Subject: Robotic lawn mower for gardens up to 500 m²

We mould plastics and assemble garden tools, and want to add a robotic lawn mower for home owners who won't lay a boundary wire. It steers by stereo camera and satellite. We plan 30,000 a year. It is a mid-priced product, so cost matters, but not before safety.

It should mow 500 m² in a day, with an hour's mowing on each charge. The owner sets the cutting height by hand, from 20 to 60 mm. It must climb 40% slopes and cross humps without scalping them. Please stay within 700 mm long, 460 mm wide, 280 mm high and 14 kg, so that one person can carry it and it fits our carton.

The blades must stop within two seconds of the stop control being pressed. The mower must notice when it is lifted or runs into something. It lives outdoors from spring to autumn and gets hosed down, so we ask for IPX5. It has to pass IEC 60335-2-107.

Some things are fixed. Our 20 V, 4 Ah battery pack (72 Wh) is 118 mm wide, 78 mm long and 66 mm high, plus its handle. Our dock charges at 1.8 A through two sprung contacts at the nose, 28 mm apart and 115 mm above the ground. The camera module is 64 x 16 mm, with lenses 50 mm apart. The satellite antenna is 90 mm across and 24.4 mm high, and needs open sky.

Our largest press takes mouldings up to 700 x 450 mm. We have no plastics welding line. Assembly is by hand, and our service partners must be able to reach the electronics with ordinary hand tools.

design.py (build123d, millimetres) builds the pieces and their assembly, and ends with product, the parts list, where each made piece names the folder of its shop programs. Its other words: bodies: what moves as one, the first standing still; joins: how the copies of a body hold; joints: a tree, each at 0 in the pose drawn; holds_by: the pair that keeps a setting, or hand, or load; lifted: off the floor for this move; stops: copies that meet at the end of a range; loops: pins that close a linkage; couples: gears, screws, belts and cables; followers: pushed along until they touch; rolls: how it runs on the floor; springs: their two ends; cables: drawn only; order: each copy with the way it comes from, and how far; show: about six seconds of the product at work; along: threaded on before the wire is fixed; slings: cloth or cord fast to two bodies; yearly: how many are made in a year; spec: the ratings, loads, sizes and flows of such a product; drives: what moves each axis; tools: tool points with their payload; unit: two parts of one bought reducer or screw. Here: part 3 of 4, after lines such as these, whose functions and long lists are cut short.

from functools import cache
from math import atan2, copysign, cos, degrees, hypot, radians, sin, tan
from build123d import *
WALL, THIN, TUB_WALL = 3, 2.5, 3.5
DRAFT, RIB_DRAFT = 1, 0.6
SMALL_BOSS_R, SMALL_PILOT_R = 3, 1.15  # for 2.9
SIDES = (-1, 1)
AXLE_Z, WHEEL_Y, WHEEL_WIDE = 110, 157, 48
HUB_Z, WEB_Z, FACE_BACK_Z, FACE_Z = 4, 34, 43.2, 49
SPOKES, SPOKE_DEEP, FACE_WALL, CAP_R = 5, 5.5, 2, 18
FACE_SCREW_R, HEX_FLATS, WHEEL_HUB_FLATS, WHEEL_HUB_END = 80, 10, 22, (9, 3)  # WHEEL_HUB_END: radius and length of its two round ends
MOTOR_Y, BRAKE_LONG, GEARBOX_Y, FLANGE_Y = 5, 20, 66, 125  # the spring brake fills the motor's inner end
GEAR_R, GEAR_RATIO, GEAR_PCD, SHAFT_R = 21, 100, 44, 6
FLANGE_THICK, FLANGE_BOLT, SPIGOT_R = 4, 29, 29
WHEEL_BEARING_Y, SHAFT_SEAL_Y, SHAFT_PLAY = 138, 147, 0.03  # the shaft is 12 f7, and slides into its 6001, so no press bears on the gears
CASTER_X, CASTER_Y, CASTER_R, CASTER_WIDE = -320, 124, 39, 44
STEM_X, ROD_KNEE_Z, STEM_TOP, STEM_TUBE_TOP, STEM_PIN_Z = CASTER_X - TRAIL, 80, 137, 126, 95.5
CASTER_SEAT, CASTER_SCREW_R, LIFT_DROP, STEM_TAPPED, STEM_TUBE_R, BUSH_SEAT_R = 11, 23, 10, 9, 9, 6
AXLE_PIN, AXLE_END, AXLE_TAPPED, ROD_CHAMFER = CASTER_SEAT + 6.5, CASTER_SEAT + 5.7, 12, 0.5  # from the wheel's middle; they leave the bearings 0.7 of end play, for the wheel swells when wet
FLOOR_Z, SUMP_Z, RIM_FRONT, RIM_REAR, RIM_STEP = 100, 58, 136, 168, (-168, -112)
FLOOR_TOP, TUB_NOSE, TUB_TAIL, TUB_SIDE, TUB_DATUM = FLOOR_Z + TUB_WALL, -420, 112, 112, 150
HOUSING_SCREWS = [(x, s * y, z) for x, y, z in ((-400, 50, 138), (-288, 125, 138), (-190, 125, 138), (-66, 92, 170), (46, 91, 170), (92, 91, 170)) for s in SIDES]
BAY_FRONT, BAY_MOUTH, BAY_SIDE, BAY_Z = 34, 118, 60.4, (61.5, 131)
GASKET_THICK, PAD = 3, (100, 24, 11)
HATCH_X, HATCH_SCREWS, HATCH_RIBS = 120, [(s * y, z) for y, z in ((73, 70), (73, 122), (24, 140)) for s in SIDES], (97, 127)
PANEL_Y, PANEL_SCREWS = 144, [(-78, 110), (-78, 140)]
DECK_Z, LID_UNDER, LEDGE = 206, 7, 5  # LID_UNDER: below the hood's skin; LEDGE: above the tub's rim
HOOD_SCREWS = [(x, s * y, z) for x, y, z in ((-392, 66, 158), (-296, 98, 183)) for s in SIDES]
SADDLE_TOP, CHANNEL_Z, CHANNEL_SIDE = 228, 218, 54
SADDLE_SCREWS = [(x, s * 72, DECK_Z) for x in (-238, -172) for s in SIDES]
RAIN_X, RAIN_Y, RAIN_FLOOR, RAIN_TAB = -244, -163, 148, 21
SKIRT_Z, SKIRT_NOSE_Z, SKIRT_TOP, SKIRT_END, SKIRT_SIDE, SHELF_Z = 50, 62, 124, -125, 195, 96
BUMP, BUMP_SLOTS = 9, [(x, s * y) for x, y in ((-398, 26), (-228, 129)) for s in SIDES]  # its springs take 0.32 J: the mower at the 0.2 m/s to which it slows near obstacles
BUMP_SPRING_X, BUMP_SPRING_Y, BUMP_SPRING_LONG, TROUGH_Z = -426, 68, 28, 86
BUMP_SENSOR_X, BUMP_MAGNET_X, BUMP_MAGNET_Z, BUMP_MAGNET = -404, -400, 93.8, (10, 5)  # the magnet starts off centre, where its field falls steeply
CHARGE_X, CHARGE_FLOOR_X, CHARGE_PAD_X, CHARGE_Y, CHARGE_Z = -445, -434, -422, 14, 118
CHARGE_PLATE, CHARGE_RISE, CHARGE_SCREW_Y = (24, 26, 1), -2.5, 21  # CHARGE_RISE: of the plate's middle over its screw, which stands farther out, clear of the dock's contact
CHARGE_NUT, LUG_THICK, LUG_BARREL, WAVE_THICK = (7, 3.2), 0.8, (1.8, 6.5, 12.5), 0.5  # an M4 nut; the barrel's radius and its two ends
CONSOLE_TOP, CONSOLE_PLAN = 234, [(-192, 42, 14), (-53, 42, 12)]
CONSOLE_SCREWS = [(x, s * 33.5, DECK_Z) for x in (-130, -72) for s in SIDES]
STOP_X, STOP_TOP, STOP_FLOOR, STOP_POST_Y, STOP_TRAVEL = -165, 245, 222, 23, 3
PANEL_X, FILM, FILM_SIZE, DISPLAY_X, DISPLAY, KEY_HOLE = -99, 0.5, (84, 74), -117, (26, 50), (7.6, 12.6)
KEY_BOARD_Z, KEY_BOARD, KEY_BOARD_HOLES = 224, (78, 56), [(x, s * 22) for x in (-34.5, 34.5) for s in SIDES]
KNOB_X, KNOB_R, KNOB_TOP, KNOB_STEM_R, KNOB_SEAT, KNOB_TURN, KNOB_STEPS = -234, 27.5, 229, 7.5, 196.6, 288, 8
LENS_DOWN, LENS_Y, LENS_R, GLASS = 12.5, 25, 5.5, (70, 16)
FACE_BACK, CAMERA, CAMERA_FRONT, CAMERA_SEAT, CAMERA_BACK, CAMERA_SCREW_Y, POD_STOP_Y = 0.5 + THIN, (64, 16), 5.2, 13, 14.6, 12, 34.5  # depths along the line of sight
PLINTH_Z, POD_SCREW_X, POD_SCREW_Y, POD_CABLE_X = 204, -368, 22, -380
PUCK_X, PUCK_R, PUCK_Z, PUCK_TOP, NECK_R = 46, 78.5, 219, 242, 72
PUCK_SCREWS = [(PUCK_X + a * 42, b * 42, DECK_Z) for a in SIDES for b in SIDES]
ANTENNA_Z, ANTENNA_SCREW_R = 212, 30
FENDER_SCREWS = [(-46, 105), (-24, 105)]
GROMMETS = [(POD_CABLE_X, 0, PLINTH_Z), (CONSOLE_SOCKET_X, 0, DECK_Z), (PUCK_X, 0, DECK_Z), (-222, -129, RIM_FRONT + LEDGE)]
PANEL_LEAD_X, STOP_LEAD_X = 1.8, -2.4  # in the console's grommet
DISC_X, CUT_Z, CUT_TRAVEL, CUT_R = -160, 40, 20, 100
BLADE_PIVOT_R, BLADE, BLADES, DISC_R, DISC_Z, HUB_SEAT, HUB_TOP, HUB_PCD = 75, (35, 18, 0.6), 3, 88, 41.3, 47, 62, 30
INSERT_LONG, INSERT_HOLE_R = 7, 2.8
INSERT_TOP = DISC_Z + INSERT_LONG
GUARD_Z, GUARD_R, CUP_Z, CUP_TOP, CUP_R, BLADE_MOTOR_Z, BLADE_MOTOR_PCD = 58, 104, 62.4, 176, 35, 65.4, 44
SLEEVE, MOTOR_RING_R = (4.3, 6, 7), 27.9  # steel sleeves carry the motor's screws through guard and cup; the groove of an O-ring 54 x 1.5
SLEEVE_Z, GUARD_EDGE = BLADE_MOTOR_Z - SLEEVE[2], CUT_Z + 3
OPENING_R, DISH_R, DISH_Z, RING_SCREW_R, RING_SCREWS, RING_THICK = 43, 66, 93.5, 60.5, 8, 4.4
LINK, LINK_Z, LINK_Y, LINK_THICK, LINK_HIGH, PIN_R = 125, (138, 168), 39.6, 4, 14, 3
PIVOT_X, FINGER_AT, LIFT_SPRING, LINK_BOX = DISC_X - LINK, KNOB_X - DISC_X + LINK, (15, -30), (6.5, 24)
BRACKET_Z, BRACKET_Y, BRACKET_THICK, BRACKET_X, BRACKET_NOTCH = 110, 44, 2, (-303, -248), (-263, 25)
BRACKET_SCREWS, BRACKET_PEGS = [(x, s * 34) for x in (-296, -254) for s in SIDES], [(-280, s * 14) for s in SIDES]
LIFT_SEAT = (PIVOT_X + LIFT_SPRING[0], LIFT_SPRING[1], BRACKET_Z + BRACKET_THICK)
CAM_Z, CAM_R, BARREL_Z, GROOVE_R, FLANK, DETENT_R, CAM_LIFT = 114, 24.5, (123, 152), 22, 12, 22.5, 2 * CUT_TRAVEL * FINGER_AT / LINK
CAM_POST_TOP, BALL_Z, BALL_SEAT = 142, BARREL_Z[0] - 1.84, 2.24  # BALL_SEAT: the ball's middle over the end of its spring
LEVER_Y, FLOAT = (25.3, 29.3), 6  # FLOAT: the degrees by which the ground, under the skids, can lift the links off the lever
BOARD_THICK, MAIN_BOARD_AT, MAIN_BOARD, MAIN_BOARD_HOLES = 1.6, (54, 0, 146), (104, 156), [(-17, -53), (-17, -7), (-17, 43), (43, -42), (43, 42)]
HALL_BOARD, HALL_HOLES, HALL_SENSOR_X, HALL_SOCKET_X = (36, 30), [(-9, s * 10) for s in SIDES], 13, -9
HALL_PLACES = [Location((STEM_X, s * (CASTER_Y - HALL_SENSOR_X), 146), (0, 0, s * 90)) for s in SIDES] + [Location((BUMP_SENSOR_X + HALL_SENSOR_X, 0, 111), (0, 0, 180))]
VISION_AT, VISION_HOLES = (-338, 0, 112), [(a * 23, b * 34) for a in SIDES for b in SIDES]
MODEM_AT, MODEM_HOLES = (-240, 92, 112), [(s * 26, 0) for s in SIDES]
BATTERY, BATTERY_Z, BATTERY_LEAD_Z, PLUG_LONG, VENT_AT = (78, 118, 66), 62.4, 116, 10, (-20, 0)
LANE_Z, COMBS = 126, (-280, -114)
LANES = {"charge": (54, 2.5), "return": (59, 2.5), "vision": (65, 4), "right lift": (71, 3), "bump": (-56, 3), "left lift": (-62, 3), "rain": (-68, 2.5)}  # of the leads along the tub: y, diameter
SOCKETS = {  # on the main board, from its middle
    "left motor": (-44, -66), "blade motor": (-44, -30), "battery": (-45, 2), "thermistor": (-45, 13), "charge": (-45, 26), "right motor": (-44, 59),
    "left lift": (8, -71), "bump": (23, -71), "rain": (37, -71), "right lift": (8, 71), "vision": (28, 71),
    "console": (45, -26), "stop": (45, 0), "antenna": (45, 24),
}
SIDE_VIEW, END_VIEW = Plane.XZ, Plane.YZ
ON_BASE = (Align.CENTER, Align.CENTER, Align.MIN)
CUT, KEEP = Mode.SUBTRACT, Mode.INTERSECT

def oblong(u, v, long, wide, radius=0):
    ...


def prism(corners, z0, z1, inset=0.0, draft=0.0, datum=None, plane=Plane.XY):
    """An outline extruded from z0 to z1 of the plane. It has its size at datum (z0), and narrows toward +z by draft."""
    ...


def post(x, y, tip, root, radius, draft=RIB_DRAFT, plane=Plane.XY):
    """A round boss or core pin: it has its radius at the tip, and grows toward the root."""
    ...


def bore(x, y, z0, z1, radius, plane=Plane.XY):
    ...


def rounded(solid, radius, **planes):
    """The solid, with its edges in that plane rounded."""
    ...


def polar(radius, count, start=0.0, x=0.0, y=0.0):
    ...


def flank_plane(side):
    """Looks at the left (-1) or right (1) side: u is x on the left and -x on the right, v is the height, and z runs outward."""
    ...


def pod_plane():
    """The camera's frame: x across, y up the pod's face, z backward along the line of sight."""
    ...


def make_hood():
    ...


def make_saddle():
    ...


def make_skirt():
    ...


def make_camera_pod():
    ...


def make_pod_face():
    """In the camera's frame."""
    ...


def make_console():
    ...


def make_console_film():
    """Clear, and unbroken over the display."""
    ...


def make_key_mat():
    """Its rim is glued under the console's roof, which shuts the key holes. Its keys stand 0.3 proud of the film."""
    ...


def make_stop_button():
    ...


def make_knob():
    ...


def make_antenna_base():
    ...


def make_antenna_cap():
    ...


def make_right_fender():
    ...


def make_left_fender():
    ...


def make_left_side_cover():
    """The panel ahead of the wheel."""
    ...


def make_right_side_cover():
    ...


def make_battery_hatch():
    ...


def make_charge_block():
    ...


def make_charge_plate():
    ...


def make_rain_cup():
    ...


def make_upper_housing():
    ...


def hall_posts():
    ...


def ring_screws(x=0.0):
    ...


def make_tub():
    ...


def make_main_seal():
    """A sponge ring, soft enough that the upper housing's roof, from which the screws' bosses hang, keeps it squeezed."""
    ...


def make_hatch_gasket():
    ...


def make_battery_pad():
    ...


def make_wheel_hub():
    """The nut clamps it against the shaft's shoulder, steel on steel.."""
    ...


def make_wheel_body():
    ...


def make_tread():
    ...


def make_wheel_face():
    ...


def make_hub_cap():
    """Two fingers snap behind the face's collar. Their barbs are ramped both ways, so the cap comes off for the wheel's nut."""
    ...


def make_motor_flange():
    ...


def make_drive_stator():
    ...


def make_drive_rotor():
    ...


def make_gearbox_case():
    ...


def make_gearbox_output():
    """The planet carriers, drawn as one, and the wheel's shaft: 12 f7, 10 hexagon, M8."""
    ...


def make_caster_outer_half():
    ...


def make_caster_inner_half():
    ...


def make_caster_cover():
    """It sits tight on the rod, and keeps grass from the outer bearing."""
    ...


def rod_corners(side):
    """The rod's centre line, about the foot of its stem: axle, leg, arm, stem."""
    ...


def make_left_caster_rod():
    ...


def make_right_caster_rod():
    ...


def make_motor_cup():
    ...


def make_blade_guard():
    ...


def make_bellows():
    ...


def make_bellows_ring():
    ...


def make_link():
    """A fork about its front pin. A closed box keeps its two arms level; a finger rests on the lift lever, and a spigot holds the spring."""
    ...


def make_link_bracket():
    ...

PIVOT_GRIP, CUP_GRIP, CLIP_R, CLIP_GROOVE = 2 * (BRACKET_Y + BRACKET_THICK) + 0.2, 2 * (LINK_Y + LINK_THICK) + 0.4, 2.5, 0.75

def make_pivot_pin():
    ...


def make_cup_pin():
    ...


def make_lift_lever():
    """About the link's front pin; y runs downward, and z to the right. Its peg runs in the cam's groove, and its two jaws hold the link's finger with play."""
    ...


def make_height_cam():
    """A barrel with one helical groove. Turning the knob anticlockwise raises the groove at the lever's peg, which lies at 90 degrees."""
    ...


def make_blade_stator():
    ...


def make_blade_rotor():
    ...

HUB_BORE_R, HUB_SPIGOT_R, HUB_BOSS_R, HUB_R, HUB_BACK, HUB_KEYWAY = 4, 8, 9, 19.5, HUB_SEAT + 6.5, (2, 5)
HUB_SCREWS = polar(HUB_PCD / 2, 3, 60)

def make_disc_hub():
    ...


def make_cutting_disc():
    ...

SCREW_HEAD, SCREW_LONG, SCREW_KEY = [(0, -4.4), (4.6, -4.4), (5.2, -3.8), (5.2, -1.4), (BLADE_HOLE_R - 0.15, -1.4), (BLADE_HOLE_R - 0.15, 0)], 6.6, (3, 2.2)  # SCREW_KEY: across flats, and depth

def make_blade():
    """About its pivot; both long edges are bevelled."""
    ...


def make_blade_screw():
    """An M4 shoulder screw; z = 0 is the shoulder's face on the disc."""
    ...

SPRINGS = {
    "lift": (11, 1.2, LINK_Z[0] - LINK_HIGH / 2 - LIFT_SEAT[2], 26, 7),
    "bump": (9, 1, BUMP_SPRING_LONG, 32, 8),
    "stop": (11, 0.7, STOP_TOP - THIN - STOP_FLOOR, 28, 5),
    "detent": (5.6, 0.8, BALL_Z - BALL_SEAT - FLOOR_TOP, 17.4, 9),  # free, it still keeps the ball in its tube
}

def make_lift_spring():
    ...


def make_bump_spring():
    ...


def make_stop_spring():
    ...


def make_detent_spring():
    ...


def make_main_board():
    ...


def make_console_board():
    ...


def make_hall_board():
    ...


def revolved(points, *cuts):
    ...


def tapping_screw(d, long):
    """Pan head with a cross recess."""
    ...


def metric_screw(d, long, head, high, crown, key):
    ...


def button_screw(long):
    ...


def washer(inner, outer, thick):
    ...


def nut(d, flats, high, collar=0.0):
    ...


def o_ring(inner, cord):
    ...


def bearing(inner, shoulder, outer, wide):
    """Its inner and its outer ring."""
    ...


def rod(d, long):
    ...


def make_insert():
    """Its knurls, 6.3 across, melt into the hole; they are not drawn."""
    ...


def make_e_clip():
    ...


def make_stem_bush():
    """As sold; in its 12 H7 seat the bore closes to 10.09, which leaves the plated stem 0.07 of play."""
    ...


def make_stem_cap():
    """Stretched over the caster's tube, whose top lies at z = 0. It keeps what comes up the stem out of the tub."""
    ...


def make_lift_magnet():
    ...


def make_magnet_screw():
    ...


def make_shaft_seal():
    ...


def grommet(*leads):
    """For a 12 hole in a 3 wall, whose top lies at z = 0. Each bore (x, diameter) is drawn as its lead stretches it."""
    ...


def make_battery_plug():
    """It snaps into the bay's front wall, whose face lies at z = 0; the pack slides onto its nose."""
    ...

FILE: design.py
def make_ring_lug():
    """Its barrel points along y."""
    barrel, start, end = LUG_BARREL
    with BuildPart() as lug:
        add([bore(0, 0, 0, LUG_THICK, 4), prism(oblong(0, end / 2, 3, end), 0, LUG_THICK), bore(0, barrel, -start, -end, barrel, SIDE_VIEW)])
        add([bore(0, 0, -1, 2, 2.15), bore(0, barrel, 1 - start, -end - 1, barrel - LUG_THICK, SIDE_VIEW)], mode=CUT)
    return lug.part


def make_breather():
    return revolved([(0, -4), (8, -4), (8.5, 0), (6, 0), (6, TUB_WALL), (6.5, TUB_WALL), (5.6, TUB_WALL + 3), (4.6, TUB_WALL + 3), (4.6, -1), (0, -1)])


def make_detent_ball():
    with BuildPart() as part:
        Sphere(3)
    return part.part


def make_hub_key():
    with BuildPart() as key:
        Box(2, 1.98, 12, align=ON_BASE)
    return key.part


def make_battery():
    long, wide, high = BATTERY
    with BuildPart() as pack:
        add(rounded(prism(oblong(0, high / 2, wide, high, 6), 0, long, plane=END_VIEW), 2, X=0))
        add([bore(0, BATTERY_LEAD_Z - BATTERY_Z, -1, deep, r, END_VIEW) for deep, r in ((3, 9.5), (PLUG_LONG, 5.3))], mode=CUT)  # its socket
        add(prism(oblong(long + 5, 0, 34, 72, 8), 11, 17) - prism(oblong(long + 8.5, 0, 17, 62, 3), 10, 18))  # its handle lies in the hatch's grip
    return pack.part


def module(size, holes, body):
    """A bought board with its shield or heat spreader."""
    with BuildPart() as part:
        add(prism(oblong(0, 0, *size, 2), 0, BOARD_THICK))
        add(prism(oblong(0, 0, *body[:2], 1), BOARD_THICK, body[2]))
        add([bore(x, y, -1, 3, 1.6) for x, y in holes], mode=CUT)
    return part.part


def make_vision_computer():
    with BuildPart() as part:
        add(module((56, 78), VISION_HOLES, (50, 56, 9)))
        add([prism(oblong(x, 0, 1.6, 40), 9, 22) for x in range(-21, 22, 6)])
    return part.part


def make_camera():
    """Two lenses in one sealed case, in the pod's frame; the screws' wells pass through it."""
    with BuildPart() as camera:
        add(prism(oblong(0, 0, *CAMERA, 6), CAMERA_FRONT, CAMERA_BACK))
        add([bore(s * LENS_Y, 0, 2, CAMERA_FRONT, LENS_R) for s in SIDES])
        add([post(s * LENS_Y, 0, 2.8, 1.9, LENS_R - 2.5, 55) for s in SIDES], mode=CUT)
        add(bore(0, 0, CAMERA_BACK, CAMERA_BACK + 5, 4))  # its lead's gland
        add([bore(s * CAMERA_SCREW_Y, 0, CAMERA_FRONT - 1, z, r) for s in SIDES for z, r in ((CAMERA_SEAT, SMALL_BOSS_R + 0.3), (CAMERA_BACK + 1, 1.6))], mode=CUT)
    return camera.part


def make_camera_glass():
    with BuildPart() as glass:
        add(prism(oblong(0, 0, *GLASS, 4), 0, 1))
    return glass.part


def make_antenna():
    return revolved([(0, 0), (45, 0), (45, 12), (36, 12), (36, 22), (33, 24.4), (0, 24.4)], *[bore(x, y, -1, 7, 1.5) for x, y in polar(ANTENNA_SCREW_R, 3)])


def make_display():
    with BuildPart() as display:
        Box(*DISPLAY, CONSOLE_TOP - FILM - 0.3 - KEY_BOARD_Z - BOARD_THICK, align=ON_BASE)
    return display.part


def make_stop_switch():
    """The panel's underside lies at z = 0."""
    return revolved([(0, -11), (7, -11), (7, 0), (4, 0), (4, 7.5), (2.05, 7.5), (2.05, -2), (0, -2)])


# ======== places

UP, DOWN, FORE, AFT = (0, 0, 1), (0, 0, -1), (-1, 0, 0), (1, 0, 0)
FLIP = Rot(180, 0, 0)
AXLES = [Location(Plane((0, 0, AXLE_Z), x_dir=(0, 0, -s), z_dir=(0, s, 0))) for s in SIDES]
WHEELS = [axle * Pos(0, 0, WHEEL_Y) for axle in AXLES]
STEMS = [Pos(STEM_X, s * CASTER_Y) for s in SIDES]
CASTERS = [Location(Plane((CASTER_X, s * CASTER_Y, CASTER_R), x_dir=AFT, z_dir=(0, s, 0))) for s in SIDES]
CASTER_SIDES = [caster * Rot(0, 0, -25) * turn for caster in CASTERS for turn in (Location(), FLIP)]  # outer, inner, outer, inner
CUTTER, KNOB, POD = Pos(DISC_X, 0), Pos(KNOB_X, 0), Location(pod_plane())
BLADE_PLACES = [CUTTER * Rot(0, 0, 360 * k / BLADES) * Pos(BLADE_PIVOT_R, 0) for k in range(BLADES)]
PINS = [Location(Plane((x, -grip / 2, z), x_dir=UP, z_dir=(0, 1, 0))) for x, grip in ((PIVOT_X, PIVOT_GRIP), (DISC_X, CUP_GRIP)) for z in LINK_Z]
FORWARD = Location(Plane((0, 0, 0), x_dir=(0, -1, 0), z_dir=FORE))  # z points to the nose, y up
BACKWARD = Location(END_VIEW)
BOARD_TOP = MAIN_BOARD_AT[2] + BOARD_THICK
CHARGE_NUT_X = TUB_NOSE + TUB_WALL + (TUB_DATUM - CHARGE_Z) * tan(radians(DRAFT)) + 0.05
LUG_X = CHARGE_NUT_X + CHARGE_NUT[1]
SWITCH_Z = STOP_FLOOR - THIN


def from_below(spots, wall):
    return [Pos(x, y, z - wall) * FLIP for x, y, z in spots]


def on_charge_screws(x, way=BACKWARD):
    return [Pos(x, s * CHARGE_SCREW_Y, CHARGE_Z) * way for s in SIDES]


def charge_plates():
    """The left plate is the right one, turned over."""
    left, right = on_charge_screws(CHARGE_FLOOR_X, FORWARD)
    return [left * Pos(0, 0, CHARGE_PLATE[2]) * Rot(0, 180, 0), right]


def on_board(at, holes):
    return [Pos(at[0] + x, at[1] + y, at[2] + BOARD_THICK) for x, y in holes]


if __name__ == "__main__":
    short_screw, cover_screw, small_screw, big_screw = tapping_screw(3.5, 9.5), tapping_screw(3.5, 13), tapping_screw(2.9, 9.5), tapping_screw(4.2, 16)
    wide_washer = washer(4.3, 12, 1)
    wheel_inner, wheel_outer = bearing(12, 17.1, 28, 8)
    caster_inner, caster_outer = bearing(10, 12.9, 19, 5)
    motor_screws = [Pos(x, y, SLEEVE_Z) for x, y in polar(BLADE_MOTOR_PCD / 2, 4, 45, DISC_X)]
    copies = lambda piece, places: [place * piece for place in places]
    at = lambda places, *spot: [place * Pos(*spot) for place in places]
    assembly = Compound(children=[
        Location() * make_tub(),  # Tub-1
        Location() * make_main_seal(),  # Main seal-1
        Location() * make_upper_housing(),  # Upper housing-1
        *copies(big_screw, from_below(HOUSING_SCREWS, TUB_WALL)),  # Housing screw
        Pos(*VENT_AT, SUMP_Z) * make_breather(),  # Breather-1
        *copies(grommet((0, 4)), [Pos(*spot) for spot in GROMMETS[::2]]),  # Grommet
        Pos(*GROMMETS[1]) * grommet((PANEL_LEAD_X, 4), (STOP_LEAD_X, 3)),  # Twin grommet-1
        Pos(*GROMMETS[3]) * grommet((0, 2.5)),  # Small grommet-1
        Pos(BAY_FRONT, 0, BATTERY_LEAD_Z) * BACKWARD * make_battery_plug(),  # Battery plug-1
        Location() * make_hood(),  # Hood-1
        *copies(cover_screw, from_below(HOOD_SCREWS, WALL)),  # Hood screw
        Location() * make_saddle(),  # Saddle-1
        *copies(cover_screw, from_below(SADDLE_SCREWS, WALL)),  # Saddle screw
        Location() * make_left_fender(),  # Left fender-1
        Location() * make_right_fender(),  # Right fender-1
        *copies(cover_screw, [Pos(x, s * y, DECK_Z + WALL) for s in SIDES for x, y in FENDER_SCREWS]),  # Fender screw
        Location() * make_left_side_cover(),  # Left side cover-1
        Location() * make_right_side_cover(),  # Right side cover-1
        *copies(cover_screw, [Location(flank_plane(s)) * Pos(-s * x, z, PANEL_Y - 0.2) for s in SIDES for x, z in PANEL_SCREWS]),  # Side cover screw
        Location() * make_rain_cup(),  # Rain cup-1
        *copies(rod(2.5, 12), [Pos(RAIN_X + s * 2.8, RAIN_Y + 3, RAIN_FLOOR - 5) for s in SIDES]),  # Rain pin
        *copies(small_screw, [Pos(RAIN_X + s * RAIN_TAB, RAIN_Y + 3, RIM_FRONT + LEDGE + THIN) for s in SIDES]),  # Rain cup screw
        Location() * make_camera_pod(),  # Camera pod-1
        POD * make_pod_face(),  # Pod face-1
        POD * Pos(0, -LENS_DOWN, 0.5) * make_camera_glass(),  # Camera glass-1
        POD * Pos(0, -LENS_DOWN) * make_camera(),  # Camera-1
        *copies(o_ring(2 * LENS_R, 1.5), [POD * Pos(s * LENS_Y, -LENS_DOWN, FACE_BACK + 0.75) for s in SIDES]),  # Lens O-ring
        *copies(small_screw, [POD * Pos(s * CAMERA_SCREW_Y, -LENS_DOWN, CAMERA_BACK) for s in SIDES]),  # Camera screw
        *copies(cover_screw, from_below([(POD_SCREW_X, s * POD_SCREW_Y, PLINTH_Z) for s in SIDES], WALL)),  # Pod screw
        Location() * make_console(),  # Console-1
        *copies(cover_screw, from_below(CONSOLE_SCREWS, WALL)),  # Console screw
        Pos(PANEL_X, 0, CONSOLE_TOP - FILM) * make_console_film(),  # Console film-1
        Location() * make_key_mat(),  # Key mat-1
        Pos(PANEL_X, 0, KEY_BOARD_Z) * make_console_board(),  # Console board-1
        Pos(DISPLAY_X, 0, KEY_BOARD_Z + BOARD_THICK) * make_display(),  # Display-1
        *copies(tapping_screw(2.9, 8), from_below([(PANEL_X + x, y, KEY_BOARD_Z) for x, y in KEY_BOARD_HOLES], 0)),  # Console board screw
        Location() * make_stop_button(),  # Stop button-1
        *copies(make_stop_spring(), [Pos(STOP_X, s * STOP_POST_Y, STOP_FLOOR) for s in SIDES]),  # Stop spring
        *copies(wide_washer, [Pos(STOP_X, s * STOP_POST_Y, SWITCH_Z - 1) for s in SIDES]),  # Stop washer
        *copies(short_screw, from_below([(STOP_X, s * STOP_POST_Y, SWITCH_Z) for s in SIDES], 1)),  # Stop screw
        Pos(STOP_X, 0, SWITCH_Z) * make_stop_switch(),  # Stop switch-1
        Pos(STOP_X, 0, SWITCH_Z + 2.5) * rod(4, 12),  # Stop switch plunger-1
        Pos(STOP_X, 0, STOP_FLOOR) * nut(8, 13, 4),  # Stop switch nut-1
        Location() * make_antenna_base(),  # Antenna base-1
        Pos(PUCK_X, 0, ANTENNA_Z) * make_antenna(),  # Antenna-1
        *copies(metric_screw(3, 8, 5.6, 2.4, (3.4, 1.1), 2), from_below([(x, y, ANTENNA_Z) for x, y in polar(ANTENNA_SCREW_R, 3, 0, PUCK_X)], THIN)),  # Antenna screw
        Pos(PUCK_X, 0, PUCK_Z + 0.8) * o_ring(136, 2),  # Antenna O-ring-1
        Pos(PUCK_X, 0) * make_antenna_cap(),  # Antenna cap-1
        *copies(tapping_screw(3.5, 16), from_below(PUCK_SCREWS, WALL)),  # Antenna cap screw
        Location() * make_skirt(),  # Skirt-1
        Pos(BUMP_MAGNET_X, 0, BUMP_MAGNET_Z) * rod(*BUMP_MAGNET),  # Bump magnet-1
        *copies(make_bump_spring(), [Pos(BUMP_SPRING_X, s * BUMP_SPRING_Y, TROUGH_Z + 4.6) * BACKWARD for s in SIDES]),  # Bump spring
        *copies(wide_washer, [Pos(x, y, SHELF_Z - WALL - 1.3) for x, y in BUMP_SLOTS]),  # Skirt washer
        *copies(short_screw, from_below([(x, y, SHELF_Z - WALL) for x, y in BUMP_SLOTS], 1.3)),  # Skirt screw
        Location() * make_charge_block(),  # Charging block-1
        *copies(make_charge_plate(), charge_plates()),  # Charging plate
        *copies(button_screw(30), on_charge_screws(CHARGE_FLOOR_X - CHARGE_PLATE[2], FORWARD)),  # Charging screw
        *copies(nut(4, *CHARGE_NUT), on_charge_screws(CHARGE_FLOOR_X)),  # Plate nut
        *copies(nut(4, *CHARGE_NUT), on_charge_screws(CHARGE_NUT_X)),  # Charging nut
        *copies(make_ring_lug(), on_charge_screws(LUG_X)),  # Ring lug
        *copies(washer(4.3, 9, WAVE_THICK), on_charge_screws(LUG_X + LUG_THICK)),  # Lug washer
        *copies(nut(4, *CHARGE_NUT), on_charge_screws(LUG_X + LUG_THICK + WAVE_THICK)),  # Lug nut
        Pos(BAY_FRONT, 0, BATTERY_Z) * make_battery(),  # Battery-1
        Pos(HATCH_X - PAD[2], 0, 112) * BACKWARD * make_battery_pad(),  # Battery pad-1
        Pos(HATCH_X - GASKET_THICK, 0, sum(BAY_Z) / 2) * BACKWARD * make_hatch_gasket(),  # Hatch gasket-1
        Location() * make_battery_hatch(),  # Battery hatch-1
        *copies(cover_screw, [Pos(HATCH_X + WALL, y, z) * BACKWARD for y, z in HATCH_SCREWS]),  # Hatch screw
        Pos(*MAIN_BOARD_AT) * make_main_board(),  # Main board-1
        *copies(make_hall_board(), HALL_PLACES),  # Hall board
        Pos(*VISION_AT) * make_vision_computer(),  # Vision computer-1
        Pos(*MODEM_AT) * module((60, 30), MODEM_HOLES, (40, 26, 7)),  # Modem-1
        *copies(small_screw, on_board(MAIN_BOARD_AT, MAIN_BOARD_HOLES) + on_board(VISION_AT, VISION_HOLES) + on_board(MODEM_AT, MODEM_HOLES)),  # Board screw
        *copies(small_screw, [Pos(x, y, z + BOARD_THICK) for x, y, z in hall_posts()]),  # Hall board screw
        *copies(make_drive_stator(), AXLES),  # Drive motor stator
        *copies(make_drive_rotor(), AXLES),  # Drive motor rotor
        *copies(make_gearbox_case(), AXLES),  # Gearbox case
        *copies(make_gearbox_output(), AXLES),  # Gearbox output
        *copies(make_motor_flange(), AXLES),  # Motor flange
        *copies(metric_screw(4, 10, 7, 4, (6.3, 3.6), 3), [axle * Pos(x, y, FLANGE_Y + FLANGE_THICK) for axle in AXLES for x, y in polar(GEAR_PCD / 2, 4, 45)]),  # Gearbox screw
        *copies(big_screw, [axle * Pos(a * FLANGE_BOLT, b * FLANGE_BOLT, FLANGE_Y + FLANGE_THICK) for axle in AXLES for a in SIDES for b in SIDES]),  # Flange screw
        *copies(o_ring(58, 2.5), at(AXLES, 0, 0, FLANGE_Y - 1.6)),  # Flange O-ring
        *copies(wheel_inner, at(AXLES, 0, 0, WHEEL_BEARING_Y)),  # Wheel bearing inner
        *copies(wheel_outer, at(AXLES, 0, 0, WHEEL_BEARING_Y)),  # Wheel bearing outer
        *copies(make_shaft_seal(), at(AXLES, 0, 0, SHAFT_SEAL_Y)),  # Shaft seal
        *copies(make_wheel_hub(), WHEELS),  # Wheel hub
        *copies(make_wheel_body(), WHEELS),  # Wheel body
        *copies(make_tread(), WHEELS),  # Tread
        *copies(make_wheel_face(), WHEELS),  # Wheel face
        *copies(cover_screw, [wheel * Pos(x, y, WEB_Z - WALL - 0.5) * FLIP for wheel in WHEELS for x, y in polar(FACE_SCREW_R, SPOKES, 36)]),  # Wheel face screw
        *copies(washer(8.4, 16, 1.6), at(WHEELS, 0, 0, WEB_Z)),  # Wheel washer
        *copies(nut(8, 13, 6.8, 2.4), at(WHEELS, 0, 0, WEB_Z + 1.6)),  # Wheel nut
        *copies(make_hub_cap(), WHEELS),  # Hub cap
        STEMS[0] * make_left_caster_rod(),  # Left caster rod-1
        STEMS[1] * make_right_caster_rod(),  # Right caster rod-1
        *copies(make_stem_bush(), at(STEMS, 0, 0, FLOOR_Z) + [stem * Pos(0, 0, STEM_TUBE_TOP) * FLIP for stem in STEMS]),  # Stem bush
        *copies(washer(10.5, 20, 2), at(STEMS, 0, 0, STEM_PIN_Z + 1.5)),  # Thrust washer
        *copies(rod(3, 18), [stem * Pos(0, 9, STEM_PIN_Z) * Location(SIDE_VIEW) for stem in STEMS]),  # Stem pin
        *copies(make_lift_magnet(), at(STEMS, 0, 0, STEM_TOP)),  # Lift magnet
        *copies(make_magnet_screw(), at(STEMS, 0, 0, STEM_TOP + 5)),  # Magnet screw
        *copies(make_stem_cap(), at(STEMS, 0, 0, STEM_TUBE_TOP)),  # Stem cap
        *copies(make_caster_outer_half(), CASTER_SIDES[::2]),  # Caster outer half
        *copies(make_caster_inner_half(), CASTER_SIDES[1::2]),  # Caster inner half
        *copies(tapping_screw(2.9, 13), [side * Pos(x, y, WALL) for side in CASTER_SIDES[1::2] for x, y in polar(CASTER_SCREW_R, 3)]),  # Caster screw
        *copies(caster_inner, at(CASTER_SIDES, 0, 0, CASTER_SEAT)),  # Caster bearing inner
        *copies(caster_outer, at(CASTER_SIDES, 0, 0, CASTER_SEAT)),  # Caster bearing outer
        *copies(make_caster_cover(), CASTERS),  # Caster cover
        *copies(rod(3, 14), [place * Rot(0, 90, 0) for place in at(CASTERS, -7, 0, AXLE_PIN)]),  # Axle pin
        *copies(washer(6.4, 12, 1.6), at(CASTER_SIDES[1::2], 0, 0, AXLE_END)),  # Axle washer
        *copies(metric_screw(6, 12, 10.5, 3.3, (5, 1), 4), at(CASTER_SIDES[1::2], 0, 0, AXLE_END + 1.6)),  # Axle screw
        KNOB * make_knob(),  # Height knob-1
        KNOB * Pos(0, 0, KNOB_SEAT + 14) * cover_screw,  # Knob screw-1
        KNOB * Pos(0, 0, CHANNEL_Z - 0.8) * o_ring(15, 2),  # Knob O-ring-1
        KNOB * make_height_cam(),  # Height cam-1
        KNOB * Pos(-DETENT_R, 0, FLOOR_TOP) * make_detent_spring(),  # Detent spring-1
        KNOB * Pos(-DETENT_R, 0, BALL_Z) * make_detent_ball(),  # Detent ball-1
        Location() * make_link_bracket(),  # Link bracket-1
        *copies(tapping_screw(4.2, 13), [Pos(x, y, BRACKET_Z + BRACKET_THICK) for x, y in BRACKET_SCREWS]),  # Bracket screw
        *copies(make_link(), [Pos(PIVOT_X, 0, z) for z in LINK_Z]),  # Link
        Location(Plane((PIVOT_X, 0, LINK_Z[0]), x_dir=AFT, z_dir=(0, 1, 0))) * make_lift_lever(),  # Lift lever-1
        *copies(make_pivot_pin(), PINS[:2]),  # Pivot pin
        *copies(make_cup_pin(), PINS[2:]),  # Cup pin
        *copies(make_e_clip(), at(PINS[:2], 0, 0, PIVOT_GRIP) + at(PINS[2:], 0, 0, CUP_GRIP)),  # Pin clip
        Pos(*LIFT_SEAT) * make_lift_spring(),  # Lift spring-1
        CUTTER * make_motor_cup(),  # Motor cup-1
        CUTTER * Pos(0, 0, BLADE_MOTOR_Z - 0.58) * o_ring(54, 1.5),  # Motor O-ring-1
        CUTTER * make_blade_stator(),  # Blade motor stator-1
        CUTTER * make_blade_rotor(),  # Blade motor rotor-1
        CUTTER * make_bellows(),  # Bellows-1
        CUTTER * make_bellows_ring(),  # Bellows ring-1
        *copies(cover_screw, from_below([(x, y, DISH_Z) for x, y in ring_screws(DISC_X)], RING_THICK)),  # Ring screw
        CUTTER * make_blade_guard(),  # Blade guard-1
        *copies(washer(*SLEEVE), motor_screws),  # Motor sleeve
        *copies(washer(4.3, 9, 0.8), at(motor_screws, 0, 0, -0.8)),  # Motor washer
        *copies(button_screw(16), [place * FLIP for place in at(motor_screws, 0, 0, -0.8)]),  # Blade motor screw
        CUTTER * Pos(3.8, 0, HUB_SEAT + 1) * make_hub_key(),  # Hub key-1
        CUTTER * make_disc_hub(),  # Disc hub-1
        CUTTER * Pos(0, 0, HUB_SEAT - WALL - 1) * wide_washer,  # Hub washer-1
        CUTTER * Pos(0, 0, HUB_SEAT - WALL - 1) * FLIP * button_screw(10),  # Hub screw-1
        CUTTER * make_cutting_disc(),  # Cutting disc-1
        *copies(button_screw(8), from_below([(DISC_X + x, y, HUB_SEAT) for x, y in HUB_SCREWS], WALL)),  # Disc screw
        *copies(make_insert(), at(BLADE_PLACES, 0, 0, INSERT_TOP)),  # Blade insert
        *copies(make_blade(), at(BLADE_PLACES, 0, 0, CUT_Z)),  # Blade
        *copies(make_blade_screw(), at(BLADE_PLACES, 0, 0, DISC_Z)),  # Blade screw
    ])


# ======== the product

BLACK, GREY, WHITE, RED = "#2b2b2d plastic", "#535356 plastic", "white plastic", "#d61f2b plastic"
GEARMOTOR = "brushless motor 18 V 25 W with Hall sensors, spring-applied brake 0.1 N m and planetary gearbox 100:1, 42 mm"
BLADE_MOTOR = "brushless motor 18 V 65 W, 2800 rpm, sealed 608 bearings, with Hall sensors"
STOP_SWITCH = "sealed push switch, two normally closed contacts, 24 V 1 A"
SWING = degrees(atan2(CUT_TRAVEL, (LINK**2 - CUT_TRAVEL**2) ** 0.5))


def made(name, material, finish, **more):
    return {name: {"folder": name.lower().replace(" ", "_"), "material": material, "finish": finish, **more}}


def bought(names, what, finish=None, **more):
    return {name: {"bought": what, **({"finish": finish} if finish else {}), **more} for name in names.split(", ")}


def thread(d, pitch, start, end, male=False):
    return {"male": male, "d": d, "pitch": pitch, "from": list(start), "to": list(end)}


def rod_threads(side):
    x, y, z = rod_corners(side)[0]
    return [thread(3, 0.5, (0, 0, STEM_TOP), (0, 0, STEM_TOP - STEM_TAPPED)), thread(6, 1, (x, y, z), (x, y + side * AXLE_TAPPED, z))]


def each(name, count, first=1):
    return [f"{name}-{k}" for k in range(first, first + count)]


def put(names, way=None, travel=60):
    names = [names] if isinstance(names, str) else names
    return {"put": names, "from": list(way), "travel": travel} if way else {"put": names}


def built(group, way, travel, *steps):
    """A group that is built aside, and then put in."""
    return [{"group": group, "steps": list(steps)}, put("@" + group, way, travel)]


def hinge(name, on, moves, spot, axis, **more):
    return {"name": name, "type": "hinge", "on": on, "moves": moves, "at": list(spot), "axis": list(axis), **more}


def lead(d, finish, *corners, moving=0):
    """A cable through the corners, bent to 3.3 diameters at each. Its first points may ride on the cutter."""
    spots, marks = [Vector(c) for c in corners], []
    ways = [(b - a).normalized() for a, b in zip(spots, spots[1:])]
    for spot, u, v in zip(spots[1:], ways, ways[1:]):
        run = 3.3 * d * tan(radians(u.get_angle(v)) / 2)
        marks += [(spot - u * run, u), (spot + v * run, v)]
    marks = [(spots[0], ways[0]), *marks, (spots[-1], ways[-1])]
    return {"d": d, "finish": finish, "through": [["cutter" if k < moving else "frame", list(p), list(u)] for k, (p, u) in enumerate(marks)]}


def plug(socket, height):
    """The last two corners of a lead: over its socket, and in it."""
    x, y = MAIN_BOARD_AT[0] + SOCKETS[socket][0], MAIN_BOARD_AT[1] + SOCKETS[socket][1]
    return (x, y, height), (x, y, BOARD_TOP)


def lane(name, high, start=-300):
    """Along the tub through its combs, and up over the drive units."""
    y = LANES[name][0]
    return (start, y, LANE_Z), (-70, y, LANE_Z), (-25, y, high)


def hall_socket(k, rise):
    return [tuple((HALL_PLACES[k] * Pos(HALL_SOCKET_X, 0, z)).position) for z in (BOARD_THICK, BOARD_THICK + rise)]


def contact_steps(k, hand):
    return built(f"{hand} contact", FORE, 60, put(f"Charging plate-{k}"), put(f"Charging screw-{k}", FORE), put(f"Plate nut-{k}", AFT, 40))


def from_lug(side, high):
    """The first two corners of a charging wire: in its lug's barrel, and over it."""
    return [(LUG_X + LUG_BARREL[0], side * CHARGE_SCREW_Y, z) for z in (CHARGE_Z + LUG_BARREL[1] + 1, high)]


def stem_steps(k, hand):
    inward = (0, -SIDES[k - 1], 0)
    rod_steps = put(f"{hand.capitalize()} caster rod-1"), put(f"Stem pin-{k}", inward, 30), put(f"Thrust washer-{k}", UP), put(f"Caster cover-{k}", inward), put(f"Axle pin-{k}", AFT, 30)
    return [*built(f"{hand} caster", DOWN, 140, *rod_steps), put(f"Lift magnet-{k}", UP), put(f"Magnet screw-{k}", UP), put(f"Stem cap-{k}", UP)]

def caster_steps(k, hand):
    out, inward = (0, SIDES[k - 1], 0), (0, -SIDES[k - 1], 0)
    rings = lambda n: [f"Caster bearing inner-{n}", f"Caster bearing outer-{n}"]
    wheel = built(f"{hand} caster wheel", inward, 70, put(f"Caster outer half-{k}"), put(f"Caster inner half-{k}", inward), put(each("Caster screw", 3, 3 * k - 2), inward), put(rings(2 * k - 1), out, 20), put(rings(2 * k), inward, 20))
    return [*wheel, put(f"Axle washer-{k}", inward, 20), put(f"Axle screw-{k}", inward, 20)]


def drive_steps(k, hand):
    out = (0, SIDES[k - 1], 0)
    unit = [f"{piece}-{k}" for piece in ("Drive motor stator", "Drive motor rotor", "Gearbox case", "Gearbox output")]
    flange = built(f"{hand} flange", out, 100, put(f"Motor flange-{k}"), put([f"Wheel bearing inner-{k}", f"Wheel bearing outer-{k}"], out, 30), put(f"Shaft seal-{k}", out, 30))  # pressed with the bare flange on the anvil
    return [
        *built(f"{hand} drive", out, 150, put(unit), *flange, put(each("Gearbox screw", 4, 4 * k - 3), out), put(f"Flange O-ring-{k}", (0, -out[1], 0), 120)),
        put(each("Flange screw", 4, 4 * k - 3), out),
    ]


def wheel_steps(k, hand):
    out, inward = (0, SIDES[k - 1], 0), (0, -SIDES[k - 1], 0)
    return [
        put(f"{hand.capitalize()} side cover-1", out), put(each("Side cover screw", 2, 2 * k - 1), out),
        *built(f"{hand} wheel", out, 80, put(f"Wheel hub-{k}"), put(f"Wheel body-{k}", out), put(f"Tread-{k}", out), put(f"Wheel face-{k}", out), put(each("Wheel face screw", SPOKES, SPOKES * (k - 1) + 1), inward)),
        put(f"Wheel washer-{k}", out), put(f"Wheel nut-{k}", out), put(f"Hub cap-{k}", out, 30),
    ]


HANDS = ((1, "left"), (2, "right"))
SIGHT = tuple(-pod_plane().z_dir)
LEFT = (0, -1, 0)
ALL_GROMMETS = [*each("Grommet", 2), "Twin grommet-1", "Small grommet-1"]

product = {
    "name": "Robotic lawn mower with camera and satellite guidance",
    "yearly": 30000,
    "pieces": {
        **made("Tub", "PP-GF30", BLACK), **made("Upper housing", "ASA", BLACK),
        **made("Main seal", "foam", "light grey foam"),  # closed-cell silicone sponge with a moulded skin, medium grade
        **made("Hood", "ASA", WHITE), **made("Saddle", "ASA", GREY), **made("Skirt", "PP", RED),
        **made("Left fender", "ASA", GREY), **made("Right fender", "ASA", GREY), **made("Left side cover", "ASA", BLACK), **made("Right side cover", "ASA", BLACK),
        **made("Rain cup", "ASA", BLACK), **made("Camera pod", "ASA", "#3a3a3c plastic"), **made("Pod face", "ASA", BLACK),
        **made("Console", "ASA", BLACK), **made("Console film", "PC", "clear", flexible=True), **made("Key mat", "TPE", "light grey rubber"), **made("Stop button", "ASA", RED),
        **made("Antenna base", "ASA", BLACK), **made("Antenna cap", "ASA", WHITE),
        **made("Charging block", "PA6-GF30 V0", BLACK), **made("Charging plate", "brass C260", "nickel"),
        **made("Battery hatch", "ASA", BLACK), **made("Hatch gasket", "foam", "black foam"), **made("Battery pad", "foam", "black foam"),
        **made("Main board", "FR4", "green"), **made("Console board", "FR4", "green"), **made("Hall board", "FR4", "green"),  # lacquered after their test
        **made("Motor flange", "PA6-GF30", BLACK), **made("Wheel hub", "sintered steel", "blackened steel"), **made("Wheel body", "PP-GF30", BLACK), **made("Tread", "TPE", "#d61f2b rubber"), **made("Wheel face", "PP", BLACK), **made("Hub cap", "PP", BLACK),
        **made("Left caster rod", "mild steel S235", "zinc steel", threads=rod_threads(-1)), **made("Right caster rod", "mild steel S235", "zinc steel", threads=rod_threads(1)),
        **made("Caster outer half", "PA6", BLACK), **made("Caster inner half", "PA6", BLACK), **made("Caster cover", "PP", BLACK),
        **made("Height knob", "ASA", BLACK), **made("Height cam", "acetal (POM)", WHITE), **made("Lift lever", "PA6-GF30", BLACK), **made("Link", "PA6-GF30", BLACK), **made("Link bracket", "galvanised steel DX51D", "zinc steel"),
        **made("Pivot pin", "stainless steel 304", "stainless steel"), **made("Cup pin", "stainless steel 304", "stainless steel"),
        **made("Motor cup", "PP-GF30", BLACK), **made("Bellows", "rubber EPDM", "black rubber"), **made("Bellows ring", "PP-GF30", BLACK), **made("Blade guard", "PP-GF30", BLACK),
        **made("Disc hub", "aluminium 6061-T6", "aluminium", threads=[thread(4, 0.7, (x, y, HUB_SEAT), (x, y, HUB_BACK)) for x, y in HUB_SCREWS]),
        **made("Cutting disc", "PA6-GF30", BLACK), **made("Blade", "stainless steel 420", "stainless steel"),
        **made("Blade screw", "bolt steel 23MnB4", "zinc steel", threads=[thread(4, 0.7, (0, 0, 0.7), (0, 0, SCREW_LONG), True)]),  # a locking patch goes on after plating
        **{k: v for name in SPRINGS for k, v in made(f"{name.capitalize()} spring", "stainless steel 304" if name in ("bump", "stop") else "spring steel", "steel").items()},
        # Screws that pass through the sealed housing are self-sealing: each has a captive rubber ring under its head, which is not drawn
        **bought("Housing screw", "TAPPING 4.2x16 self-sealing"), **bought("Flange screw", "TAPPING 4.2x16"), **bought("Bracket screw", "TAPPING 4.2x13"),
        **bought("Hood screw, Saddle screw, Pod screw, Console screw, Knob screw", "TAPPING 3.5x13 self-sealing"), **bought("Antenna cap screw", "TAPPING 3.5x16 self-sealing"),
        **bought("Fender screw, Side cover screw, Hatch screw, Wheel face screw, Ring screw", "TAPPING 3.5x13"), **bought("Stop screw, Skirt screw", "TAPPING 3.5x9.5"),
        **bought("Rain cup screw, Camera screw, Board screw, Hall board screw", "TAPPING 2.9x9.5"), **bought("Console board screw", "TAPPING 2.9x8"), **bought("Caster screw", "TAPPING 2.9x13"),
        **bought("Antenna screw", "ISO7045 M3x8"), **bought("Gearbox screw", "ISO4762 M4x10 self-sealing, with locking patch"), **bought("Magnet screw", "ISO10642 M3x12 with locking patch"),
        **bought("Charging screw", "ISO7380 M4x30", "stainless steel"), **bought("Blade motor screw", "ISO7380 M4x16 with locking patch"), **bought("Axle screw", "ISO7380 M6x12 with locking patch"),
        **bought("Hub screw", "ISO7380 M4x10 with locking patch"), **bought("Disc screw", "ISO7380 M4x8 with locking patch"),
        **bought("Charging nut", "ISO4032 M4 self-sealing"), **bought("Wheel nut", "ISO7040 M8"), **bought("Stop switch nut", "ISO4035 M8x0.75"), **bought("Plate nut, Lug nut", "ISO4032 M4", "stainless steel"),
        **bought("Ring lug", "crimp ring terminal M4 for 1 mm2", "tin", material="copper"), **bought("Lug washer", "DIN137 M4"),
        **bought("Blade insert", "flanged brass heat-set insert M4, 7 long, for a 5.6 hole", "brass", material="brass C360", threads=[thread(4, 0.7, (0, 0, -INSERT_LONG), (0, 0, 0.8))]),
        **bought("Motor sleeve", "steel spacer sleeve 4.3 x 6 x 7", "zinc steel", material="mild steel S235"), **bought("Motor washer", "ISO7089 M4"), **bought("Axle washer", "ISO7089 M6"),
        **bought("Wheel washer", "ISO7089 M8"), **bought("Thrust washer", "ISO7089 M10"), **bought("Pin clip", "DIN6799 5"),
        **bought("Stop washer, Skirt washer, Hub washer", "wide washer ISO 7093 M4", "stainless steel", material="stainless steel 304"),
        **bought("Rain pin", "grooved pin ISO 8740 2.5x12", "stainless steel", material="stainless steel 304"),  # drawn without its grooves
        **bought("Stem pin", "spring pin ISO 8752 3x18", "stainless steel", material="stainless spring steel 301"), **bought("Axle pin", "spring pin ISO 8752 3x14", "stainless steel", material="stainless spring steel 301"),
        **bought("Hub key", "parallel key DIN 6885 2x2x12", "steel", material="steel C45"), **bought("Detent ball", "BALL 6"), **bought("Bump magnet", "MAGNET 10x5"),
        **bought("Lift magnet", "pot magnet 16x5 with a countersunk hole for M3", "nickel", grams=6),
        **bought("Wheel bearing inner, Wheel bearing outer", "BEARING 6001"), **bought("Caster bearing inner, Caster bearing outer", "sealed ball bearing 6800-2RS, 10x19x5", "steel", grams=2.5),
        **bought("Stem bush", "flanged plain bush 10x12x7", "cream plastic", material="acetal (POM)"),
        **bought("Stem cap", "push-on rubber cap for an 18 mm tube, 27 long", "black rubber", material="rubber EPDM"),
        **bought("Shaft seal", "radial shaft seal 12x30x7", "black rubber", material="rubber NBR"),
        **bought("Flange O-ring", "ORING 58x2.5"), **bought("Knob O-ring", "ORING 15x2"), **bought("Motor O-ring", "ORING 54x1.5"), **bought("Antenna O-ring", "ORING 136x2"), **bought("Lens O-ring", "ORING 11x1.5"),
        **bought("Grommet", "sealing grommet for a 12 mm hole and a 4 mm cable", "black rubber", material="rubber EPDM"),
        **bought("Twin grommet", "sealing grommet for a 12 mm hole and two cables of 3 and 4 mm", "black rubber", material="rubber EPDM"),
        **bought("Small grommet", "sealing grommet for a 12 mm hole and a 2.5 mm cable", "black rubber", material="rubber EPDM"),
        **bought("Battery plug", "snap-in DC plug with two 30 A poles and two signal poles, for a 12 mm hole", BLACK, grams=5),
        **bought("Breather", "snap-in membrane vent for a 12 mm hole", BLACK, material="PA6"),
        **bought("Drive motor stator", GEARMOTOR, "black paint", grams=390), **bought("Drive motor rotor", GEARMOTOR, "steel", grams=100),
        **bought("Gearbox case", GEARMOTOR, "steel", grams=300, threads=[thread(4, 0.7, (x, y, FLANGE_Y), (x, y, FLANGE_Y - 7.5)) for x, y in polar(GEAR_PCD / 2, 4, 45)]),
        **bought("Gearbox output", GEARMOTOR, "steel", grams=240, threads=[thread(8, 1.25, (0, 0, WHEEL_Y + WEB_Z - 1), (0, 0, WHEEL_Y + WEB_Z + 11.8), True)]),
        **bought("Blade motor stator", BLADE_MOTOR, "aluminium", grams=560, threads=[thread(4, 0.7, (x, y, BLADE_MOTOR_Z), (x, y, BLADE_MOTOR_Z + 9)) for x, y in polar(BLADE_MOTOR_PCD / 2, 4, 45)]),
        **bought("Blade motor rotor", BLADE_MOTOR, "steel", grams=220, threads=[thread(4, 0.7, (0, 0, HUB_SEAT - 2.5), (0, 0, HUB_SEAT + 8.5))]),
        **bought("Battery", "lithium-ion battery pack 20 V 4 Ah, 5S2P 18650, with handle, four-pole socket, protection board and thermistor", "#33363b plastic", grams=700),
        **bought("Vision computer", "vision computer module 5 V 4 W with inertial sensor, Wi-Fi and heat sink", "aluminium", grams=120),
        **bought("Modem", "4G modem module 5 V 1 W", "steel", grams=25),
        **bought("Camera", "sealed wide-angle stereo camera module IP67, 5 V 0.5 W, lenses 50 apart", BLACK, grams=22),
        **bought("Camera glass", "cover glass 70 x 16 x 1", "clear", material="glass"),
        **bought("Antenna", "RTK satellite antenna with receiver 5 V 1 W, 90 x 24.4", "light grey plastic", grams=150, threads=[thread(3, 0.5, (x, y, 0), (x, y, 7)) for x, y in polar(ANTENNA_SCREW_R, 3)]),
        **bought("Display", "sealed display module 3.3 V, 26 x 50", "#27506e plastic", grams=12),
        **bought("Stop switch", STOP_SWITCH, BLACK, grams=6, threads=[thread(8, 0.75, (0, 0, 0), (0, 0, 7.5), True)]), **bought("Stop switch plunger", STOP_SWITCH, BLACK, grams=0.3),
    },
    "bodies": {
        "frame": ["Tub-1"],
        **{f"{hand} wheel": [f"{piece}-{k}" for piece in ("Gearbox output", "Wheel bearing inner", "Wheel hub", "Wheel body", "Tread", "Wheel face", "Wheel washer", "Wheel nut", "Hub cap")] + each("Wheel face screw", SPOKES, SPOKES * (k - 1) + 1) for k, hand in HANDS},
        **{f"{hand} rotor": [f"Drive motor rotor-{k}"] for k, hand in HANDS},
        **{f"{hand} caster": [f"{hand.capitalize()} caster rod-1", f"Stem pin-{k}", f"Thrust washer-{k}", f"Lift magnet-{k}", f"Magnet screw-{k}", *[f"{piece}-{k}" for piece in ("Caster cover", "Axle pin", "Axle washer", "Axle screw")], *each("Caster bearing inner", 2, 2 * k - 1)] for k, hand in HANDS},
        **{f"{hand} caster wheel": [f"Caster outer half-{k}", f"Caster inner half-{k}", *each("Caster screw", 3, 3 * k - 2), *each("Caster bearing outer", 2, 2 * k - 1)] for k, hand in HANDS},
        "knob": ["Height knob-1", "Knob screw-1", "Height cam-1"],
        "detent": ["Detent ball-1"],
        "lift lever": ["Lift lever-1"],
        "lower link": ["Link-1"],
        "upper link": ["Link-2"],
        "cutter": ["Motor cup-1", "Motor O-ring-1", "Blade motor stator-1", "Blade guard-1", "Bellows-1", *each("Motor sleeve", 4), *each("Motor washer", 4), *each("Blade motor screw", 4), *each("Cup pin", 2), *each("Pin clip", 2, 3)],
        "disc": ["Blade motor rotor-1", "Hub key-1", "Disc hub-1", "Hub washer-1", "Hub screw-1", "Cutting disc-1", *each("Disc screw", 3), *each("Blade insert", BLADES), *each("Blade screw", BLADES)],
        **{f"blade {k}": [f"Blade-{k}"] for k in (1, 2, 3)},
        "bumper": ["Skirt-1", "Bump magnet-1"],
        "stop button": ["Stop button-1", *each("Stop washer", 2), *each("Stop screw", 2)],
        "plunger": ["Stop switch plunger-1"],
    },
    "joins": [
        ["Breather-1", "Tub-1", "snap"], ["Battery plug-1", "Tub-1", "snap"], *[[name, "Upper housing-1", "snap"] for name in ALL_GROMMETS],
        *[[name, "Tub-1", "press"] for name in each("Stem bush", 4) + each("Stem cap", 2)], *[[name, "Rain cup-1", "press"] for name in each("Rain pin", 2)],
        ["Camera glass-1", "Pod face-1", "glue"], ["Pod face-1", "Camera pod-1", "glue"], ["Console film-1", "Console-1", "glue"], ["Key mat-1", "Console-1", "glue"], ["Display-1", "Console board-1", "solder"],
        ["Battery pad-1", "Battery hatch-1", "glue"], ["Hatch gasket-1", "Battery hatch-1", "glue"], ["Bump magnet-1", "Skirt-1", "press"],
        *[[f"{a}-{k}", f"{b}-{k}", how] for k in (1, 2) for a, b, how in (
            ("Wheel bearing outer", "Motor flange", "press"), ("Shaft seal", "Motor flange", "press"),
            ("Wheel bearing inner", "Gearbox output", "glue"),  # anaerobic retaining compound on the shaft's seat, which the seal's lip never passes
            ("Wheel body", "Wheel hub", "overmould"), ("Tread", "Wheel body", "overmould"), ("Hub cap", "Wheel face", "snap"))],
        *[join for k, hand in HANDS for join in (
            *[[f"{piece}-{k}", f"{hand.capitalize()} caster rod-1", "press"] for piece in ("Stem pin", "Axle pin", "Caster cover")],
            [f"Caster bearing outer-{2 * k - 1}", f"Caster outer half-{k}", "press"], [f"Caster bearing outer-{2 * k}", f"Caster inner half-{k}", "press"])],
        *[[clip, pin, "snap"] for clip, pin in zip(each("Pin clip", 4), each("Pivot pin", 2) + each("Cup pin", 2))],
        *[[name, "Link bracket-1", "press"] for name in each("Pivot pin", 2)],
        *[[name, "Cutting disc-1", "press"] for name in each("Blade insert", BLADES)],  # knurled, and melted in with a hot punch
    ],
    "joints": [
        *[joint for k, hand in HANDS for joint in (
            hinge(f"{hand} wheel", "frame", f"{hand} wheel", (0, SIDES[k - 1] * WHEEL_Y, AXLE_Z), LEFT),
            hinge(f"{hand} rotor", "frame", f"{hand} rotor", (0, SIDES[k - 1] * 40, AXLE_Z), LEFT),
            {**hinge(f"{hand} caster", "frame", f"{hand} caster", (STEM_X, SIDES[k - 1] * CASTER_Y, 113), UP), "type": "turn-slide", "range": {"slide": [-LIFT_DROP, 0]}, "holds_by": "load", "lifted": True},
            hinge(f"{hand} caster wheel", f"{hand} caster", f"{hand} caster wheel", (CASTER_X, SIDES[k - 1] * CASTER_Y, CASTER_R), LEFT))],
        hinge("height", "frame", "knob", (KNOB_X, 0, KNOB_SEAT), UP, range=[-KNOB_TURN / 2, KNOB_TURN / 2], holds_by=["Detent ball-1", "Height cam-1"], after={"float": 0}),
        {"name": "detent", "type": "slide", "on": "frame", "moves": "detent", "at": [KNOB_X - DETENT_R, 0, BALL_Z], "axis": list(UP), "range": [-1.4, 0.1]},
        hinge("lift", "frame", "lift lever", (PIVOT_X, 0, LINK_Z[0]), LEFT),
        hinge("float", "lift lever", "lower link", (PIVOT_X, 0, LINK_Z[0]), LEFT, range=[0, FLOAT]),  # at the three highest settings the closed bellows ends it sooner
        hinge("upper link", "frame", "upper link", (PIVOT_X, 0, LINK_Z[1]), LEFT),
        hinge("cutter", "lower link", "cutter", (DISC_X, 0, LINK_Z[0]), LEFT),
        hinge("disc", "cutter", "disc", (DISC_X, 0, BLADE_MOTOR_Z), UP),
        *[hinge(f"blade {k + 1}", "disc", f"blade {k + 1}", (x, y, CUT_Z), UP) for k, (x, y) in enumerate(polar(BLADE_PIVOT_R, BLADES, 0, DISC_X))],
        {"name": "bump", "type": "slide", "on": "frame", "moves": "bumper", "at": [BUMP_SLOTS[0][0], 0, SHELF_Z], "axis": list(AFT), "range": [0, BUMP]},
        {"name": "stop", "type": "slide", "on": "frame", "moves": "stop button", "at": [STOP_X, 0, STOP_FLOOR], "axis": list(DOWN), "range": [0, STOP_TRAVEL]},
        {"name": "stop switch", "type": "slide", "on": "frame", "moves": "plunger", "at": [STOP_X, 0, SWITCH_Z], "axis": list(DOWN), "range": [0, STOP_TRAVEL + 1]},
    ],
    "loops": [{"between": ["upper link", "cutter"], "at": [DISC_X, 0, LINK_Z[1]], "axis": list(LEFT)}],
    "stops": [
        *[{"joint": "height", "at": s * KNOB_TURN / 2, "between": ["Height cam-1", "Tub-1"]} for s in SIDES],
        *[{"joint": "float", "at": end, "between": ["Link-1", "Lift lever-1"]} for end in (0, FLOAT)],
        *[{"joint": "bump", "at": end, "between": ["Skirt-1", "Tub-1"]} for end in (0, BUMP)],
        {"joint": "stop", "at": 0, "between": ["Stop washer-1", "Console-1"]}, {"joint": "stop", "at": STOP_TRAVEL, "between": ["Stop button-1", "Console-1"]},
        *[stop for k, hand in HANDS for stop in (
            {"joint": f"{hand} caster.slide", "at": 0, "between": [f"Thrust washer-{k}", f"Stem bush-{k}"]},
            {"joint": f"{hand} caster.slide", "at": -LIFT_DROP, "between": [f"Lift magnet-{k}", f"Stem bush-{k + 2}"]})],
    ],
    "couples": [{"follows": f"{hand} rotor", "drive": f"{hand} wheel", "ratio": GEAR_RATIO, "between": [f"Drive motor rotor-{k}", f"Gearbox output-{k}"], "unit": True} for k, hand in HANDS]
    + [{"follows": "lift", "drive": "height", "ratio": 2 * SWING / KNOB_TURN, "between": ["Lift lever-1", "Height cam-1"]}],  # no gears, but a peg in a helical groove; the ratio is the mean one
    "followers": [{"joint": "detent", "between": ["Detent ball-1", "Height cam-1"], "toward": 1}, {"joint": "stop switch", "between": ["Stop switch plunger-1", "Stop button-1"], "toward": -1}],
    "springs": [
        {"copy": "Lift spring-1", "from": ["frame", list(LIFT_SEAT)], "to": ["lower link", [*LIFT_SEAT[:2], LIFT_SEAT[2] + SPRINGS["lift"][2]]]},
        {"copy": "Detent spring-1", "from": ["frame", [KNOB_X - DETENT_R, 0, FLOOR_TOP]], "to": ["detent", [KNOB_X - DETENT_R, 0, FLOOR_TOP + SPRINGS["detent"][2]]]},
        *[{"copy": f"Bump spring-{k}", "from": ["bumper", [BUMP_SPRING_X, s * BUMP_SPRING_Y, TROUGH_Z + 4.6]], "to": ["frame", [BUMP_SPRING_X + BUMP_SPRING_LONG, s * BUMP_SPRING_Y, TROUGH_Z + 4.6]]} for k, s in enumerate(SIDES, 1)],
        *[{"copy": f"Stop spring-{k}", "from": ["frame", [STOP_X, s * STOP_POST_Y, STOP_FLOOR]], "to": ["stop button", [STOP_X, s * STOP_POST_Y, STOP_TOP - THIN]]} for k, s in enumerate(SIDES, 1)],
    ],
    "slings": [["Bellows-1", "frame", "cutter"]],  # a rubber bellows, clamped at both ends; it folds, and is never taut
    "drives": [
        *[{"joint": f"{hand} wheel", "by": [f"Drive motor stator-{k}", f"Drive motor rotor-{k}"], "rated": 4.5, "peak": 9, "speed": 210} for k, hand in HANDS],
        {"joint": "disc", "by": ["Blade motor stator-1", "Blade motor rotor-1"], "rated": 0.22, "peak": 0.33, "speed": 16800},
    ],
    "tools": [{"on": "Cutting disc-1", "at": [DISC_X, 0, CUT_Z], "payload_kg": 0}],
    "rolls": {"along": list(FORE), "wheels": [pair for k, hand in HANDS for pair in ([f"{hand} wheel", f"Tread-{k}"], [f"{hand} caster wheel", f"Caster outer half-{k}"])]},
